We need a bottom track roller for rubber-tracked carriers, the wheel under the track frame that the track runs on. Owners work them in mud, stones and water, and nobody greases or tops up a roller out there. It gets bolted on, forgotten, and swapped whole when it's worn. I want 2,000 hours from it. Plan on 4,000 a year, at a middle price: cost matters, but a leaking roller costs us the customer.

Each roller carries 18 kN, spread across the track, at up to 10 km/h in both directions. It has to survive bumps of half as much again. The track has guide lugs down its middle, 30 mm high, 70 mm wide at the root and 55 mm at the tip. When the track drifts, they can push sideways with 5 kN. The frame has two rails, 196 mm apart inside, with their undersides machined in one plane. The roller must sit flat on both. Four M16 bolts go in from below, 100 mm apart along each rail and 222 mm apart across the frame. The track's inner face runs 164 mm below the rails. Keep the roller within 310 mm fore and aft and 310 mm along its axis, and under 35 kg, as two people fit it lying under a machine.

We make undercarriage parts, so heavy steel is nothing new here. But the tooling budget is small, so don't give me a different shaped tool for every piece. Assembly is two people at a bench with a press.

---

**What the track and the rails fix**

The lugs run down the middle, so the roller needs two treads with a gap between them. The rails stand outside the treads, so the shaft is held at both ends. I count distances along the axis from the middle of the roller.

The 164 mm drop is the wheel's radius plus the height of the mounting pads above the axis. A 310 mm wheel would leave 9 mm for that height, less than the radius of any shaft I would trust here. A 240 mm wheel would need pads 44 mm up, so taller brackets, and would turn faster. I take 280 mm, with the pads 24 mm above the axis. At 10 km/h that is 167 m/min / (π × 0.28 m) = 190 rpm.

Each tread is 46 mm wide, from 46 to 92 mm, which leaves 6 mm to each rail. The inner flanks are cones that close by 8 mm over 34 mm of radius, close to the slope of the lugs. A centred lug has about 11 mm free on each side, and a drifting one meets a slope that steers it back. An 8 mm round keeps the tread's inner edge from cutting the rubber.

**What turns, and on what**

The wheel could be fixed to a turning axle, with bearings in the brackets. Then the axle's bending reverses at every turn, and a 62 mm bearing under the rail needs 31 mm above the axis where I have 24. So the shaft stands still and the spool turns on it.

Bronze bushes are the cheap choice. A 35 mm bush under 9 kN rubs at 0.35 m/s. With a friction of 0.08 that makes 9,000 × 0.08 × 0.35 = 250 W at each end, in a sealed pot with little oil. Side thrust would need extra faces too. I choose two taper roller bearings, 35 x 62 x 18, which take both loads. Their cups back against shoulders toward the middle, so their load centres lie wide apart, at about 58 mm.

The side push acts about 122 mm below the axis. It adds 5 × 122 / 116 = 5.3 kN to one bearing, which then carries 14.3 kN. With a catalogue rating of about 43 kN, radial load alone gives (43/9)^(10/3) × 10⁶ / (60 × 190) = 16,000 hours. If a lug never stopped pushing, the equivalent load would be about 15 kN and the life about 2,900 hours.

**The spool**

Turned from one billet, the spool would start at 89 kg and mostly become chips. Forged in one piece along its axis, it could not leave the die, because of the gap between the treads. So I forge two halves in C45 and weld them at the middle of the hub. They differ only in the hub's end and the oil port, which keeps the die work down. Forging asks for 7 degrees of draft and 10 mm fillets in the outer recess. Filling that recess would add about 11 kg to each half and break the mass limit.

The web is 18 to 19.5 mm thick and stands directly over the bearing cup. The tread load acts 21 mm outboard of it. With the lug's push the web's root sees 9 × 21 + 5 × 65 = about 515 Nm. If 100 mm of circumference carries that, the stress is about 95 MPa, once per turn. Forged C45 bears about 200 MPa that way.

The hub builds up from inside: an oil chamber of 55 mm, a pilot 7.5 mm thick, then 10 mm of weld, which makes 90 mm. The pilot on one half enters the other's socket by 8 mm and seats on its floor. That centres the halves, sets a 6 mm open root and backs the 45 degree groove, so the first pass can fuse both sides. Bending at the middle is 9 × 11 + 5 × 122 / 2 = about 405 Nm. On a section modulus of 45,400 mm³ that is a range of 18 MPa per turn. I estimate the fatigue limit at 26 MPa even with an unfused root.

Seal seats, cup seats and treads are finished after welding and stress relief, so weld distortion is cut away. The treads are induction-hardened, to an aim of 54 HRC and 3 mm deep.

**Keeping oil in and mud out**

A rubber lip would run in grit and wear. I use floating face seals, two lapped iron rings pressed together by rubber rings. They slide at about 0.6 m/s, slow for this type. Each rubber ring is 68 mm outside and snaps behind a 67.2 mm lip, so the seal stays square while the bracket goes on. The 3 mm between the housings sets the face load. The cup has to pass through the seal seat, which is 64.5 mm at its narrowest.

Outside the seal, a skirt on the spool reaches 6 mm over the bracket's neck with a radial gap of 1 mm. An O-ring under each bracket closes the path along the shaft. Oil goes in through a G 1/8 port in the hub, 18 mm off the middle, clear of the weld.

**Clamping one end, keeping the other**

Only one end may be clamped, or the two brackets would fight over the length. On the right, an M12 bolt pulls an end plate against the bracket. The bracket's nose presses the right bearing cone, shims, spacer and left cone against a collar on the shaft. At 45 Nm the bolt gives 45 / (0.2 × 0.012) = 19 kN, well above the 5 kN of thrust. The shaft stops 5 mm inside the bracket's face, so the plate cannot bottom on it. Shims in steps of 0.05 mm set the end float to about 0.1 mm.

On the left, a 5 mm keeper plate lies in a slot of the shaft and holds the bracket on. It also stops the shaft turning. The bracket stands 0.5 mm off the collar and can turn about 2 degrees, to lie flat on its rail.

The shaft is 42CrMo4, turned from 42 mm bar, hardened and ground, with 32 mm ends. Its weakest loaded section is the 28 mm floor of the right O-ring groove, 32 mm from the bearing's load centre, with the bolt's thread inside it. There 14.3 kN × 32 mm on 2,080 mm³ gives 220 MPa, and the clamp adds 19 kN / 503 mm² = 38 MPa. Hardened and tempered 42CrMo4 of this size yields at about 650 MPa. Fatigue is another matter: the groove's corners are drawn sharp. They need a radius, and the notch a sum of its own, before release.

The brackets have to join a seal seat, a bore and two ears, which suits sand-cast ductile iron. Both come from one pattern, with a core for each length of nose. The end plate and the keeper plate both stay below the 24 mm pad plane, so a wide rail clears them.

**Order of assembly**

1. Weld, stress-relieve, turn, harden and grind the spool, then press in the cups.
2. Put the left cone and spacer on the shaft, and pass it through the hub. Gauge and fit the shims and right cone.
3. Snap the seal halves into spool and brackets, and fit the O-rings, the left one over a sleeve that covers the slot.
4. Fit the left bracket and its keeper plate, then the right bracket.
5. Bolt both pads to matched blocks on a surface plate while tightening the end bolt.
6. Test with air, fill with 85 mL of gear oil and plug.

**Check against the brief**

- Drop: met, 140 + 24 = 164 mm.
- Rails and bolts: met, 184 mm over the treads and 190 mm over the bracket flanges in a 196 mm gap, holes at 100 x 222 mm. The fillet at the root of each pad comes within 1 mm of the rail.
- Sitting flat: to be tested. The blocks set it, and I aim for 0.2 mm.
- Envelope: met, 280 mm fore and aft and 281 mm long over the bolt head.
- Mass: met, 31.5 kg.
- 18 kN with 5 kN sideways: met by calculation at the web, 95 against 200 MPa, and at the weld, 18 against 26 MPa. The shaft won't yield, at 258 against 650 MPa, but its fatigue strength at the groove isn't shown. The brackets are to be tested.
- 27 kN bump: to be tested with a proof load. With a lug pushing too, one bearing carries 18.8 kN and the shaft groove sees about 330 MPa.
- 2,000 hours: the bearings meet it by calculation, with 2,900 hours even under a constant side push. The shaft waits for its fatigue sum. Tread wear and seals are to be tested in mud.
- No greasing: sealed for life, with leakage to be tested.
- Tooling: met, with one pattern for both brackets, and halves that differ only in hub end and port.
- Assembly: met, though the bench also needs a depth gauge, a surface plate and a pair of blocks.
- Price and 4,000 a year: not costed. Prices for forgings, castings and seals, and the weld and bench time per roller, are still to be worked out.

Besides the shaft's groove, three weak spots stay open. The 1 mm labyrinth keeps stones out, but clay may pack in it. If the mud test shows that this harms the seals, the skirt's gap and overlap must change. The weld's root can't be seen, so every one needs an ultrasonic test. Picking shims takes bench time on every roller.

design.py (build123d, millimetres) builds the pieces and their assembly, and ends with product, the parts list, where each made piece names the folder of its shop programs. Its other words: bodies: what moves as one, the first standing still; joins: how the copies of a body hold; joints: a tree, each at 0 in the pose drawn; order: each copy with the way it comes from, and how far; show: about six seconds of the product at work; stands: false if it is held, hung or bolted down; mounted: what a wall, door or bench holds; part_of: the larger machine; in_place: wound, tied or threaded where it sits; carries: the load of its use; yearly: how many are made in a year; spec: the ratings, loads, sizes and flows of such a product.

FILE: design.py
"""Bottom track roller for a rubber-tracked carrier: a sealed, oil-filled spool that turns on a fixed shaft.

The roller's axis is X. Stations (_X) count from the middle of the hub, heights (_Z) from the axis.
A profile is a list of corners: (x, radius), or (x, radius, round) where the corner is rounded.
"""
from math import radians, tan

from build123d import *


def slope(degrees):
    return tan(radians(degrees))


# Taper roller bearing ISO 355 32007, 35 x 62 x 18
CONE_R, CUP_R, BEARING_W, CUP_W = 17.5, 31, 18, 14
BEARING_X, END_FLOAT = 43, 0.1
CUP_X, NOSE_X = BEARING_X - END_FLOAT / 2, BEARING_X + BEARING_W
ABUTMENT_R, CAGE_ROOM = 20.5, 4
SHIM_T, SHIM_BORE_R = 0.6, CONE_R + 0.1  # a pack of 0.5 to 1.5, in steps of 0.05, sets the end float; this one suits bearings of nominal width
SPACER_X, SPACER_R, SPACER_BORE_R = BEARING_X - SHIM_T / 2, 21, 18  # tube 42 x 3

# Floating face seal 48 x 62 x 25 and its seats: a 10 degree ramp from 68, behind a lip of 67.2
SEAL_X, HOUSING_GAP = 75.5, 3
SEAT_R, SEAT_TOP, SEAT_DEPTH, SEAT_ANGLE = 34, 2, 12, 10
SEAT_FOOT_R = SEAT_R - (SEAT_DEPTH - SEAT_TOP) * slope(SEAT_ANGLE)
LIP_R, LIP_W, LIP_BREAK = 33.6, 1.1, 0.4  # the load ring snaps behind the lip, which holds the seal half square
LOAD_RING_BORE, LOAD_RING_CORD, LOAD_RING_BACK = 53, 7.5, 7.5

# Labyrinth: each bracket's flange runs inside a skirt of the body, and keeps stones and mud off the seal
NECK_R, SKIRT_GAP, SKIRT_OVERLAP, SKIRT_END_GAP = 37.5, 1, 6, 2

# Body: two forged halves. A pilot on one seats on the floor of the other's socket, and backs the weld at the middle of the hub:
# a 45 degree V, 10 deep and 6 wide at its open root (AWS B-U2a-GF), which is filled under CO2 and then turned flush
SOCKET_R, ROOT_X, BEVEL_ANGLE = 35, 3, 22.5
PILOT_R, PILOT_L, PILOT_CHAMFER = SOCKET_R - 0.02, 11, 1
TREAD_R, TREAD_ROUND, RIM_X, RIM_R, RIM_CHAMFER, RIM_BREAK = 140, 8, 92, 127, 1.5, 1
FLANK_X, FLANK_FOOT_X, WEB_X, WEB_R = 46, 38, 39, 105
HUB_R, HUB_X, HUB_FILLET = 45, 37.5, 12
RECESS_X, RECESS_FILLET, RECESS_DRAFT, BOSS_R = 57, 10, 7, 44  # floor of the recess, and the boss in it
BOSS_X = SEAL_X - HOUSING_GAP / 2
SKIRT_X, SKIRT_R = BOSS_X + HOUSING_GAP + SKIRT_OVERLAP, NECK_R + SKIRT_GAP
CHAMBER_R, CUP_SEAT_R = 27.5, CUP_R - 0.045 / 2  # oil chamber, and P7 seat for the cup
CUP_LEAD, CUP_LEAD_R = 2, CUP_R + 0.5  # leads the cup in
PORT_X, PORT_D, PORT_PITCH, PORT_CORE = 18, 9.73, 0.907, 8.8  # oil port ISO 228 G 1/8 in the far side of the hub, clear of the weld
PORT_TAP, PORT_SINK, PLUG_L, PLUG_SUNK = 12, 12, 8, 1

# Brackets
FLANGE_X, FLANGE_FACE_X, FLANGE_R, FLANGE_CONE = SEAL_X + HOUSING_GAP / 2, 95, 39, 3
END_X, BARREL_R, FLAT_Z, FLAT_ROOT = 127, 26, 24, 2
EAR_X, EAR_Y, EAR_Z, EAR_SWEEP = 96, 68, -6, 6  # the far ear and the ears' sweep away from the flange
CAST_DRAFT, CAST_ROUND, CAST_STOCK = 1.5, 3, 2.5
BORE_R, NOSE_R, RELIEF_R, LEAD_ANGLE = 16, 21, 18, 20  # the nose is relieved for the journal and leads the O-ring in
SEAT_LEDGE, FLOOR_X = 1.5, 90.5  # the bored seat ends on a ledge, over the cored floor
MOUNT_X, MOUNT_Y, MOUNT_D = 111, 50, 17.5  # ISO 273 holes for the track frame's M16 bolts
SPOT_D, SPOT_Z = 32, EAR_Z + 2  # spot faces for their washers

# Keeper plate and end plate. The end bolt clamps right bracket, cones, shims and spacer against the shaft's collar.
# The keeper plate only keeps the left bracket on, against its seal's push, and stops the shaft turning.
KEEPER_H, KEEPER_T, KEEPER_Z, KEEPER_ROUND = 15, 5, 15, 2
KEEPER_L, KEEPER_Y, KEEPER_HOLE = 84, 32, 8.5  # the plate's length and its far bolt
KEEPER_BOLT, KEEPER_BOLT_L, WASHER_T = 8, 20, 2
KEEPER_CORE, KEEPER_TAP, KEEPER_DRILL = 6.8, 17, 21  # tapped holes in the bracket
PLATE_R, PLATE_T, PLATE_HOLE, PLATE_CHAMFER = 23.5, 6, 13.5, 1
SPIGOT_R, SPIGOT_H = BORE_R - 0.5, 3  # centres and stiffens the end plate
END_BOLT, END_BOLT_L = 12, 40
END_CORE, END_TAP, END_DRILL = 10.2, 34, 39  # tapped hole in the shaft

# Shaft
TIP_X, SHAFT_CHAMFER = 140.5, 1
DRAW = 2  # room at the shaft's right step and end, so that only the collar takes the end bolt's pull
TAIL_X, JOURNAL_X, STEP_L = END_X - SPIGOT_H - DRAW, NOSE_X + 1, 3
JOURNAL_R, STUB_R = CONE_R - 0.005, BORE_R - 0.02  # the cones slide on an h6 journal, the brackets on the stubs
COLLAR_X, COLLAR_R, COLLAR_ROOT = NOSE_X + 6, 21, 0.8  # backs the left cone
KEEPER_NOSE_X = COLLAR_X + 0.5  # the left bracket stops short of the collar, so that the keeper plate drops in
GROOVE_X, GROOVE_W, GROOVE_R, O_RING_BORE, O_RING_CORD = 90, 3.4, 14, 27, 2.5  # the O-rings are stretched 4% and squeezed 18%
SLOT_W, SLOT_ROOT = KEEPER_T + 0.6, 0.5  # takes the keeper plate
SLOT_X, SLOT_Z = SLOT_W / 2 - END_X - KEEPER_T, KEEPER_Z - KEEPER_H / 2 - SLOT_ROOT
EASE_R, EASE_DEPTH, EASE_ARC = 6, 1.2, 110  # a shallow cove breaks the slot's edges, which the O-ring passes
TIP_CENTRE_D = 8  # 60 degree centre
TAIL_CENTRE_D, TAIL_CLEAR_D, TAIL_CLEAR_L = 18.1, 13, 9.5  # tapped centre DIN 332-D M12


def seat(face, way):
    """A seal seat, from its lip in a housing's face to the foot of its ramp."""
    corners = [(0, LIP_R + LIP_BREAK), (LIP_BREAK, LIP_R), (LIP_W, LIP_R), (SEAT_TOP, SEAT_R), (SEAT_DEPTH, SEAT_FOOT_R, 0.5)]
    return [(face + way * depth, *rest) for depth, *rest in corners]


def on_bevel(r):
    """A point on the side of the weld groove."""
    return ROOT_X + (r - SOCKET_R) * slope(BEVEL_ANGLE), r


# Profiles of the body's halves and of the brackets
SPOOL_SIDE = [on_bevel(HUB_R), (HUB_X, HUB_R, HUB_FILLET), (WEB_X, WEB_R), (FLANK_FOOT_X, WEB_R + 1), (FLANK_X, TREAD_R, TREAD_ROUND)]
RIM_EDGE = [(RIM_X - RIM_CHAMFER, TREAD_R), (RIM_X, TREAD_R - RIM_CHAMFER),
            (RIM_X, RIM_R + RIM_BREAK), (RIM_X - RIM_BREAK, RIM_R - RIM_BREAK * slope(RECESS_DRAFT))]
RECESS = [(RECESS_X, RIM_R - (RIM_X - RECESS_X) * slope(RECESS_DRAFT), RECESS_FILLET),
          (RECESS_X, BOSS_R + (SKIRT_X - RECESS_X) * slope(RECESS_DRAFT), RECESS_FILLET), (SKIRT_X, BOSS_R)]
SEAL_HOUSING = [(SKIRT_X, SKIRT_R), (BOSS_X, SKIRT_R, 0.5), *seat(BOSS_X, -1)]
CUP_SEAT = [(BOSS_X - SEAT_DEPTH, CUP_LEAD_R), (BOSS_X - SEAT_DEPTH - CUP_LEAD, CUP_SEAT_R), (CUP_X, CUP_SEAT_R, 0.8), (CUP_X, CHAMBER_R)]
HALF = SPOOL_SIDE + RIM_EDGE + RECESS + SEAL_HOUSING + CUP_SEAT
SOCKET = [on_bevel(SOCKET_R), (PILOT_L, SOCKET_R, 1), (PILOT_L, CHAMBER_R)]
PILOT = [(-PILOT_L, PILOT_R - PILOT_CHAMFER), (PILOT_CHAMFER - PILOT_L, PILOT_R), (*on_bevel(PILOT_R), 0.5)]
FLANGE_BACK = [(FLANGE_FACE_X - (FLANGE_R - BARREL_R) * slope(FLANGE_CONE), FLANGE_R, CAST_ROUND),
               (FLANGE_FACE_X, BARREL_R, CAST_ROUND), (MOUNT_X, BARREL_R)]
NECK = [(SKIRT_X + SKIRT_END_GAP, FLANGE_R + 1), (SKIRT_X + SKIRT_END_GAP, NECK_R, 1), (FLANGE_X, NECK_R)]
BRACKET_SEAT = [*seat(FLANGE_X, 1), (FLANGE_X + SEAT_DEPTH, SEAT_FOOT_R - SEAT_LEDGE)]


def nose_side(tip):
    """The cored floor behind a bracket's seal, and the outside of its nose."""
    return [(FLOOR_X, SEAT_FOOT_R - SEAT_LEDGE, 1.4), (FLOOR_X, NOSE_R + (FLOOR_X - tip) * slope(CAST_DRAFT), 2), (tip, NOSE_R)]


def bracket_bore(tip):
    return [(tip, RELIEF_R), (tip + DRAW, RELIEF_R), (tip + DRAW + (RELIEF_R - BORE_R) / slope(LEAD_ANGLE), BORE_R), (END_X, BORE_R)]


def shaft_sides(stock=0):
    """The shaft's profile from its left and from its right end in to the collar, with grinding stock on the fits."""
    stub, journal, edge = STUB_R + stock, JOURNAL_R + stock, SHAFT_CHAMFER + stock
    left = [(-TIP_X, stub - edge), (edge - TIP_X, stub), (-COLLAR_X - stock, stub, COLLAR_ROOT), (-COLLAR_X - stock, COLLAR_R)]
    right = [(TAIL_X, stub - edge), (TAIL_X - edge, stub), (JOURNAL_X + STEP_L, stub), (JOURNAL_X, journal),
             (stock - NOSE_X, journal, COLLAR_ROOT), (stock - NOSE_X, COLLAR_R)]
    return left, right


def outline(profile, plane=Plane.XY):
    """A closed profile as a sketch."""
    with BuildSketch(plane) as sketch:
        Polygon(*[corner[:2] for corner in profile], align=None)
        for x, y, radius in (corner for corner in profile if len(corner) == 3):
            fillet(sketch.vertices().sort_by_distance((x, y))[0], radius)
    return sketch.sketch


def blind_hole(core, depth, thread, thread_depth, mouth=()):
    """A drilled and tapped hole that runs in along -X from the origin; mouth is the profile ahead of its thread."""
    with BuildPart() as hole:
        revolve(outline([(0, 0), *(mouth or [(0, thread / 2)]), (-thread_depth, thread / 2), (-thread_depth, core / 2),
                         (-depth, core / 2), (-depth - core / 2 * slope(20), 0)]), Axis.X)
    return hole.part


def make_body_half():
    with BuildPart() as half:
        revolve(outline(HALF + SOCKET[::-1]), Axis.X)
    return half.part


def make_port_half():
    """The half that has the pilot and the oil port"""
    with BuildPart() as half:
        revolve(outline([*HALF, (-PILOT_L, CHAMBER_R), *PILOT]), Axis.X)
        with Locations(Plane((PORT_X, HUB_R, 0), z_dir=(0, 1, 0))):
            CounterSinkHole(PORT_D / 2, PORT_SINK / 2, PORT_TAP, 90)
            Hole(PORT_CORE / 2, HUB_R - CHAMBER_R + 1)
    return half.part


def make_hub_weld():
    """The weld metal that fills the groove, as it is after the hub is turned flush."""
    side = [on_bevel(HUB_R), on_bevel(PILOT_R)]
    with BuildPart() as weld:
        revolve(outline([*[(-x, r) for x, r in side], PILOT[-1], side[0]]), Axis.X)
    return weld.part


def bracket_casting():
    """The outside of both brackets: flange, barrel and ears, with stock on the flat. The mould parts at the axis."""
    top, root = FLAT_Z + CAST_STOCK, EAR_X - EAR_Y * slope(EAR_SWEEP)
    ear = [(EAR_Y - EAR_Z * slope(CAST_DRAFT), EAR_Z, CAST_ROUND + 1), (EAR_Y - top * slope(CAST_DRAFT), top)]
    with BuildPart() as casting:
        with BuildSketch(Plane.YZ.offset(root - 1)) as section:
            add(outline(ear + [(-y, *rest) for y, *rest in reversed(ear)]))
            Circle(BARREL_R)
            fillet([v for v in section.vertices() if abs(v.X) < BARREL_R and abs(v.Y - EAR_Z) < 0.01], CAST_ROUND)
        extrude(amount=END_X - root + 1)
        for side in (1, -1):
            split(bisect_by=Plane((root, 0, 0), z_dir=(1, side * slope(EAR_SWEEP), -slope(CAST_DRAFT))))
        # Rounds along both ends of the block, but not along the flat
        ends = casting.faces().filter_by(lambda face: abs(face.normal_at().X) > 0.9)
        fillet(ends.edges().filter_by(lambda edge: edge.center().Z < top - 1 and len([f for f in ends if edge in f.edges()]) == 1), CAST_ROUND)
        # Flange
        revolve(outline([(FLANGE_X, 0), (FLANGE_X, FLANGE_R), *FLANGE_BACK, (MOUNT_X, 0)]), Axis.X)
    return casting.part


def machined_bracket(tip):
    """Either bracket, with its nose ending at tip."""
    with BuildPart() as bracket:
        add(bracket_casting())
        # Mounting flat
        extrude(outline([(FLANGE_FACE_X, FLAT_Z, FLAT_ROOT), (END_X, FLAT_Z), (END_X, FLANGE_R), (FLANGE_FACE_X, FLANGE_R)], Plane.XZ),
                EAR_Y + 1, both=True, mode=Mode.SUBTRACT)
        # Nose, labyrinth neck, seal seat and bore
        revolve(outline([(tip, 0), (tip, SEAT_R), (FLANGE_X, SEAT_R), (FLANGE_X, 0)]), Axis.X)
        revolve(outline([(tip, FLANGE_R + 1), *NECK, *BRACKET_SEAT, *nose_side(tip)]), Axis.X, mode=Mode.SUBTRACT)
        revolve(outline([(tip, 0), *bracket_bore(tip), (END_X, 0)]), Axis.X, mode=Mode.SUBTRACT)
        # Bolt holes, spot-faced from below
        with Locations(*[Location((MOUNT_X, y, EAR_Z), (180, 0, 0)) for y in (-MOUNT_Y, MOUNT_Y)]):
            CounterBoreHole(MOUNT_D / 2, SPOT_D / 2, SPOT_Z - EAR_Z)
    return bracket.part


def make_clamp_bracket():
    return machined_bracket(NOSE_X)


def make_keeper_bracket():
    hole = blind_hole(KEEPER_CORE, KEEPER_DRILL, KEEPER_BOLT, KEEPER_TAP)
    with BuildPart() as bracket:
        add(machined_bracket(KEEPER_NOSE_X))
        with Locations(*[(END_X, y, KEEPER_Z) for y in (-KEEPER_Y, KEEPER_Y)]):
            add(hole, mode=Mode.SUBTRACT)
    return bracket.part


def make_shaft():
    left, right = shaft_sides()
    centre = [(TIP_CENTRE_D / 2 / slope(30) - TIP_X, 0), (-TIP_X, TIP_CENTRE_D / 2)]
    tail_centre = [(0, TAIL_CENTRE_D / 2), ((TAIL_CLEAR_D - TAIL_CENTRE_D) / 2 / slope(30), TAIL_CLEAR_D / 2),
                   (-TAIL_CLEAR_L, TAIL_CLEAR_D / 2), (-TAIL_CLEAR_L - (TAIL_CLEAR_D - END_BOLT) / 2 * slope(20), END_BOLT / 2)]
    bolt_hole = blind_hole(END_CORE, END_DRILL, END_BOLT, END_TAP, tail_centre)
    outer, inner = SLOT_X - SLOT_W / 2, SLOT_X + SLOT_W / 2
    with BuildPart() as shaft:
        revolve(outline([*centre, *left, *reversed(right), (TAIL_X, 0)]), Axis.X)
        # O-ring grooves, keeper slot with its eased edges, and bolt hole
        with BuildSketch():
            with Locations((-GROOVE_X, GROOVE_R), (GROOVE_X, GROOVE_R)):
                Rectangle(GROOVE_W, BORE_R - GROOVE_R, align=(Align.CENTER, Align.MIN))
        revolve(axis=Axis.X, mode=Mode.SUBTRACT)
        extrude(outline([(outer, SLOT_Z, SLOT_ROOT), (inner, SLOT_Z, SLOT_ROOT), (inner, COLLAR_R), (outer, COLLAR_R)], Plane.XZ),
                BORE_R, both=True, mode=Mode.SUBTRACT)
        with BuildSketch(Plane.XY.rotated((90 - EASE_ARC / 2, 0, 0))):
            with Locations((SLOT_X, BORE_R - EASE_DEPTH + EASE_R)):
                Circle(EASE_R)
        revolve(axis=Axis.X, revolution_arc=EASE_ARC, mode=Mode.SUBTRACT)
        add(Pos(TAIL_X, 0, 0) * bolt_hole, mode=Mode.SUBTRACT)
    return shaft.part


def make_spacer():
    """Its ends taper to clear the bearings' cages"""
    end = [(SPACER_X, SPACER_BORE_R), (SPACER_X, ABUTMENT_R), (SPACER_X - CAGE_ROOM, SPACER_R)]
    with BuildPart() as spacer:
        revolve(outline(end + [(-x, r) for x, r in reversed(end)]), Axis.X)
    return spacer.part


def make_keeper_plate():
    with BuildPart() as plate:
        with BuildSketch():
            RectangleRounded(KEEPER_L, KEEPER_H, KEEPER_ROUND)
            with GridLocations(2 * KEEPER_Y, 0, 2, 1):
                Circle(KEEPER_HOLE / 2, mode=Mode.SUBTRACT)
        extrude(amount=KEEPER_T)
    return plate.part


def make_end_plate():
    with BuildPart() as plate:
        with BuildSketch():
            Circle(PLATE_R)
        extrude(amount=PLATE_T)
        chamfer(plate.edges().sort_by(Axis.Z)[-1], PLATE_CHAMFER)
        Cylinder(SPIGOT_R, SPIGOT_H, align=(Align.CENTER, Align.CENTER, Align.MAX))
        Hole(PLATE_HOLE / 2)
    return plate.part


# Bought parts: outside sizes as in the catalogues, raceways and ramps
def make_bearing_cup():
    with BuildPart() as cup:
        revolve(outline([(0, 26.5), (0, CUP_R, 1), (CUP_W, CUP_R), (CUP_W, 26.5 + CUP_W * slope(15))]), Axis.X)
    return cup.part


def make_bearing_cone():
    """The inner ring with its rollers; oil passes between them."""
    with BuildPart() as cone:
        revolve(outline([(0, CONE_R, 1), (0, 21.5), (15, 25), (BEARING_W, 25), (BEARING_W, CONE_R, 1)]), Axis.X)
        with Locations(Plane.YZ.offset(2)), PolarLocations(24.1, 20), Locations(Rot(0, 14, 0)):
            Cone(2.8, 3, 12, align=(Align.CENTER, Align.CENTER, Align.MIN))
    return cone.part


def make_shim_pack():
    with BuildPart() as shims:
        with BuildSketch(Plane.YZ):
            Circle(ABUTMENT_R)
            Circle(SHIM_BORE_R, mode=Mode.SUBTRACT)
        extrude(amount=SHIM_T)
    return shims.part


def make_seal_ring():
    """Lapped face at x = 0, with the oil wedge inside it and the rubber ring's ramp behind."""
    with BuildPart() as ring:
        revolve(outline([(0, 28), (0, 31), (2.5, 31), (3.5, 28.6), (10.5, 26.7), (12.5, 27.3), (12.5, 24), (0.5, 24)]), Axis.X)
    return ring.part


def make_o_ring(bore, cord):
    with BuildPart() as ring:
        Torus((bore + cord) / 2, cord / 2)
    return ring.part


def make_bolt(d, length, across_flats, head):
    with BuildPart() as bolt:
        with BuildSketch():
            RegularPolygon(across_flats / 2, 6, major_radius=False)
        extrude(amount=head)
        flat = across_flats / 2
        revolve(outline([(flat, head), (2 * flat, head), (2 * flat, head - flat * slope(30))], Plane.XZ), Axis.Z, mode=Mode.SUBTRACT)
        Cylinder(d / 2, length, align=(Align.CENTER, Align.CENTER, Align.MAX))
    return bolt.part


def make_spring_washer():
    with BuildPart() as washer:
        with BuildSketch():
            Circle(14.8 / 2)
            Circle(8.2 / 2, mode=Mode.SUBTRACT)
            Rectangle(KEEPER_BOLT, 0.8, align=(Align.MIN, Align.CENTER), mode=Mode.SUBTRACT)
        extrude(amount=WASHER_T)
    return washer.part


def make_oil_plug():
    with BuildPart() as plug:
        Cylinder(PORT_D / 2, PLUG_L, align=(Align.CENTER, Align.CENTER, Align.MAX))
        with BuildSketch():
            RegularPolygon(5 / 2, 6, major_radius=False)
        extrude(amount=-PLUG_L / 2, mode=Mode.SUBTRACT)
    return plug.part


if __name__ == "__main__":
    right = Pos(0, 0, TREAD_R)
    left = right * Rot(0, 0, 180)
    ends = (left, right)
    outward, inward = Rot(0, 90, 0), Rot(0, 0, 180)
    seal_halves = [end * Pos(SEAL_X, 0, 0) * way for way in (inward, Rot()) for end in ends]
    keeper_holes = [left * Pos(END_X + KEEPER_T, y, KEEPER_Z) * outward for y in (KEEPER_Y, -KEEPER_Y)]
    cup, cone, seal_ring = make_bearing_cup(), make_bearing_cone(), make_seal_ring()
    load_ring, o_ring = make_o_ring(LOAD_RING_BORE, LOAD_RING_CORD), make_o_ring(O_RING_BORE, O_RING_CORD)
    washer, keeper_bolt = make_spring_washer(), make_bolt(KEEPER_BOLT, KEEPER_BOLT_L, 13, 5.3)
    assembly = Compound(children=[
        left * make_body_half(),  # Body half-1
        right * make_port_half(),  # Port half-1
        right * make_hub_weld(),  # Hub weld-1
        right * make_shaft(),  # Shaft-1
        right * Pos(SPACER_X - BEARING_X, 0, 0) * make_spacer(),  # Spacer-1
        right * Pos(BEARING_X - SHIM_T, 0, 0) * make_shim_pack(),  # Shim pack-1
        left * make_keeper_bracket(),  # Keeper bracket-1
        right * make_clamp_bracket(),  # Clamp bracket-1
        *[end * Pos(CUP_X, 0, 0) * cup for end in ends],  # Bearing cup
        *[end * Pos(BEARING_X, 0, 0) * cone for end in ends],  # Bearing cone
        *[place * seal_ring for place in seal_halves],  # Seal ring
        *[place * Pos(LOAD_RING_BACK, 0, 0) * outward * load_ring for place in seal_halves],  # Load ring
        *[end * Pos(GROOVE_X, 0, 0) * outward * o_ring for end in ends],  # Shaft O-ring
        left * Pos(END_X, 0, KEEPER_Z) * outward * Rot(0, 0, 90) * make_keeper_plate(),  # Keeper plate-1
        *[hole * washer for hole in keeper_holes],  # Spring washer
        *[hole * Pos(0, 0, WASHER_T) * Rot(0, 0, 20) * keeper_bolt for hole in keeper_holes],  # Keeper bolt
        right * Pos(END_X, 0, 0) * outward * make_end_plate(),  # End plate-1
        right * Pos(END_X + PLATE_T, 0, 0) * outward * Rot(0, 0, -13) * make_bolt(END_BOLT, END_BOLT_L, 18, 7.5),  # End bolt-1
        right * Pos(PORT_X, HUB_R - PLUG_SUNK, 0) * Rot(-90, 0, 0) * make_oil_plug(),  # Oil plug-1
    ])

BLACK = "#26272a paint"
BEARING = "taper roller bearing 32007, 35 x 62 x 18"
LEFT, RIGHT, UP, BACK = [-1, 0, 0], [1, 0, 0], [0, 0, 1], [0, 1, 0]
HALVES, BRACKETS = ["Body half-1", "Port half-1"], ["Keeper bracket-1", "Clamp bracket-1"]


def seal_half(n):
    return [{"put": [f"Seal ring-{n}"]}, {"put": [f"Load ring-{n}"], "from": RIGHT if n in (1, 4) else LEFT, "travel": 20}]


product = {
    "name": "Bottom track roller",
    "yearly": 4000,
    "part_of": "rubber-tracked carrier",
    "stands": False,
    "mounted": BRACKETS,

    "pieces": {
        "Body half": {"folder": "body_half", "material": "steel C45", "finish": BLACK},
        "Port half": {"folder": "port_half", "material": "steel C45", "finish": BLACK},
        "Hub weld": {"bought": "welding wire ISO 14341-A G 46 4 C1 4Si1, 1.2 mm", "material": "structural steel S355", "finish": BLACK},
        "Shaft": {"folder": "shaft", "material": "alloy steel 42CrMo4", "finish": BLACK},  # only the tip is painted
        "Spacer": {"folder": "spacer", "material": "structural steel S355", "finish": "steel"},  # runs in oil
        "Keeper bracket": {"folder": "keeper_bracket", "material": "ductile iron", "finish": BLACK},
        "Clamp bracket": {"folder": "clamp_bracket", "material": "ductile iron", "finish": BLACK},
        "Keeper plate": {"folder": "keeper_plate", "material": "structural steel S355", "finish": BLACK},
        "End plate": {"folder": "end_plate", "material": "alloy steel 42CrMo4", "finish": BLACK},
        "Shim pack": {"bought": f"bearing shims 35 x 41, pack of {SHIM_T} mm", "material": "spring steel", "finish": "steel"},
        "Bearing cup": {"bought": f"cup of {BEARING}", "material": "bearing steel 100Cr6", "finish": "steel"},
        "Bearing cone": {"bought": f"cone of {BEARING}", "material": "bearing steel 100Cr6", "finish": "steel"},
        # Two seal rings and two load rings are sold as one matched face seal; the rings are hard alloy iron
        "Seal ring": {"bought": "lapped ring of floating face seal 48 x 62 x 25", "material": "cast iron", "finish": "steel"},
        "Load ring": {"bought": "load ring 53 x 7.5 of floating face seal 48 x 62 x 25", "material": "rubber NBR", "finish": "black rubber"},
        "Shaft O-ring": {"bought": "ORING 27x2.5", "material": "rubber NBR", "finish": "black rubber"},
        # Both plates, washers, bolts and plug are painted on the assembled roller, so that no paint lies in a bolted joint.
        "Spring washer": {"bought": "spring washer DIN 127 B8", "material": "spring steel", "finish": BLACK},
        "Keeper bolt": {"bought": "ISO4017 M8x20", "finish": BLACK},  # class 8.8, 20 Nm
        "End bolt": {"bought": "ISO4017 M12x40", "finish": BLACK},  # class 8.8, 45 Nm
        # The plug is tapered and set in thread sealant; the 85 mL of SAE 90 oil behind it is not drawn
        "Oil plug": {"bought": "socket pipe plug DIN 906 R1/8", "material": "steel", "finish": BLACK,
                     "threads": [{"male": True, "d": PORT_D, "pitch": PORT_PITCH, "from": [0, 0, 0], "to": [0, 0, -PLUG_L]}]},
    },
    "bodies": {
        "axle": ["Shaft-1"],
        "wheel": [*HALVES, "Hub weld-1", "Oil plug-1", *[f"{name}-{n}" for name in ("Bearing cup", "Seal ring", "Load ring") for n in (1, 2)]],
    },
    "joins": [
        [*HALVES, "weld"],  # automatic CO2 weld, four passes at about 300 A, on halves preheated to 250 C; the first fuses both bevels to the pilot
        *[["Hub weld-1", half, "weld"] for half in HALVES],
        ["End bolt-1", "Shaft-1", "glue"],  # thread-locking compound, which a spanner undoes
        # The cones have no join: the end bolt clamps them, with spacer and shims, between the shaft's collar and the right bracket's nose.
        *[[f"Bearing cup-{n}", half, "press"] for n, half in enumerate(HALVES, 1)],
        # The load rings are drawn round; they are squeezed by a quarter behind the lips, and drive the seal rings by friction
        *[[f"Load ring-{n}", f"Seal ring-{n}", "press"] for n in (1, 2, 3, 4)],
        *[[f"Load ring-{n}", seat, "press"] for n, seat in enumerate(HALVES + BRACKETS, 1)],
    ],
    "joints": [{"name": "roll", "type": "hinge", "on": "axle", "moves": "wheel", "at": [0, 0, TREAD_R], "axis": RIGHT}],
    "order": [
        {"put": ["Body half-1"]},
        {"put": ["Port half-1"], "from": RIGHT, "travel": 40},
        {"put": ["Hub weld-1"], "in_place": "poured"},  # laid molten in the groove by the torch
        {"put": ["Bearing cup-1"], "from": LEFT, "travel": 60},
        {"put": ["Bearing cup-2"], "from": RIGHT, "travel": 60},
        {"group": "spindle", "steps": [{"put": ["Shaft-1"]}, {"put": ["Bearing cone-1"], "from": RIGHT, "travel": 190},
                                       {"put": ["Spacer-1"], "from": RIGHT, "travel": 170}]},
        {"put": ["@spindle"], "from": LEFT, "travel": 220},
        # A depth gauge, from the spacer's end to the seated right cone, picks the shims.
        {"put": ["Shim pack-1"], "from": RIGHT, "travel": 90},
        {"put": ["Bearing cone-2"], "from": RIGHT, "travel": 90},
        {"group": "left body seal", "steps": seal_half(1)},
        {"put": ["@left body seal"], "from": LEFT, "travel": 90},
        {"group": "right body seal", "steps": seal_half(2)},
        {"put": ["@right body seal"], "from": RIGHT, "travel": 80},
        # The left O-ring is slid over the keeper slot on a thin fitting sleeve.
        {"put": ["Shaft O-ring-1"], "from": LEFT, "travel": 60},
        {"put": ["Shaft O-ring-2"], "from": RIGHT, "travel": 50},
        {"group": "left bracket", "steps": [*seal_half(3), {"put": ["Keeper bracket-1"], "from": LEFT, "travel": 40}]},
        {"put": ["@left bracket"], "from": LEFT, "travel": 90},
        {"put": ["Keeper plate-1"], "from": UP, "travel": 30},
        {"put": ["Spring washer-1", "Spring washer-2"], "from": LEFT, "travel": 20},
        {"put": ["Keeper bolt-1", "Keeper bolt-2"], "from": LEFT, "travel": 30},
        {"group": "right bracket", "steps": [*seal_half(4), {"put": ["Clamp bracket-1"], "from": RIGHT, "travel": 40}]},
        {"put": ["@right bracket"], "from": RIGHT, "travel": 80},
        # Both flats are bolted to a matched pair of 150 mm blocks on a surface plate while the end bolt is tightened.
        {"put": ["End plate-1"], "from": RIGHT, "travel": 20},
        {"put": ["End bolt-1"], "from": RIGHT, "travel": 40},
        {"put": ["Oil plug-1"], "from": BACK, "travel": 20},
    ],
    "show": [{"move": {"roll": 720}, "seconds": 4, "steady": True}, {"move": {"roll": 360}, "seconds": 2, "steady": True}],
    "spec": {
        "size": [281, 280, 280],
        "grams": 31500,
        "loads": [*[{"on": half, "newtons": 10000, "way": UP, "at": [side * (FLANK_X + RIM_X) / 2, 0, 0]} for half, side in zip(HALVES, (-1, 1))],
                  {"on": "Body half-1", "newtons": 6000, "way": LEFT, "at": [-(FLANK_X + FLANK_FOOT_X) / 2, 0, (TREAD_R - WEB_R) / 2]}],  # a guide lug
        "flows": [{"of": "oil", "bar": 1.5, "in": [PORT_X, HUB_R - PORT_TAP, TREAD_R], "out": [0, 0, TREAD_R - (SPACER_R + CHAMBER_R) / 2], "bore": 4}],
        "mates": [["Port half-1", "G1/8"], *[[bracket, f"holes {2 * MOUNT_Y}"] for bracket in BRACKETS]],
    },
    "carries": [{"on": HALVES, "newtons": 20000, "way": UP}],
}
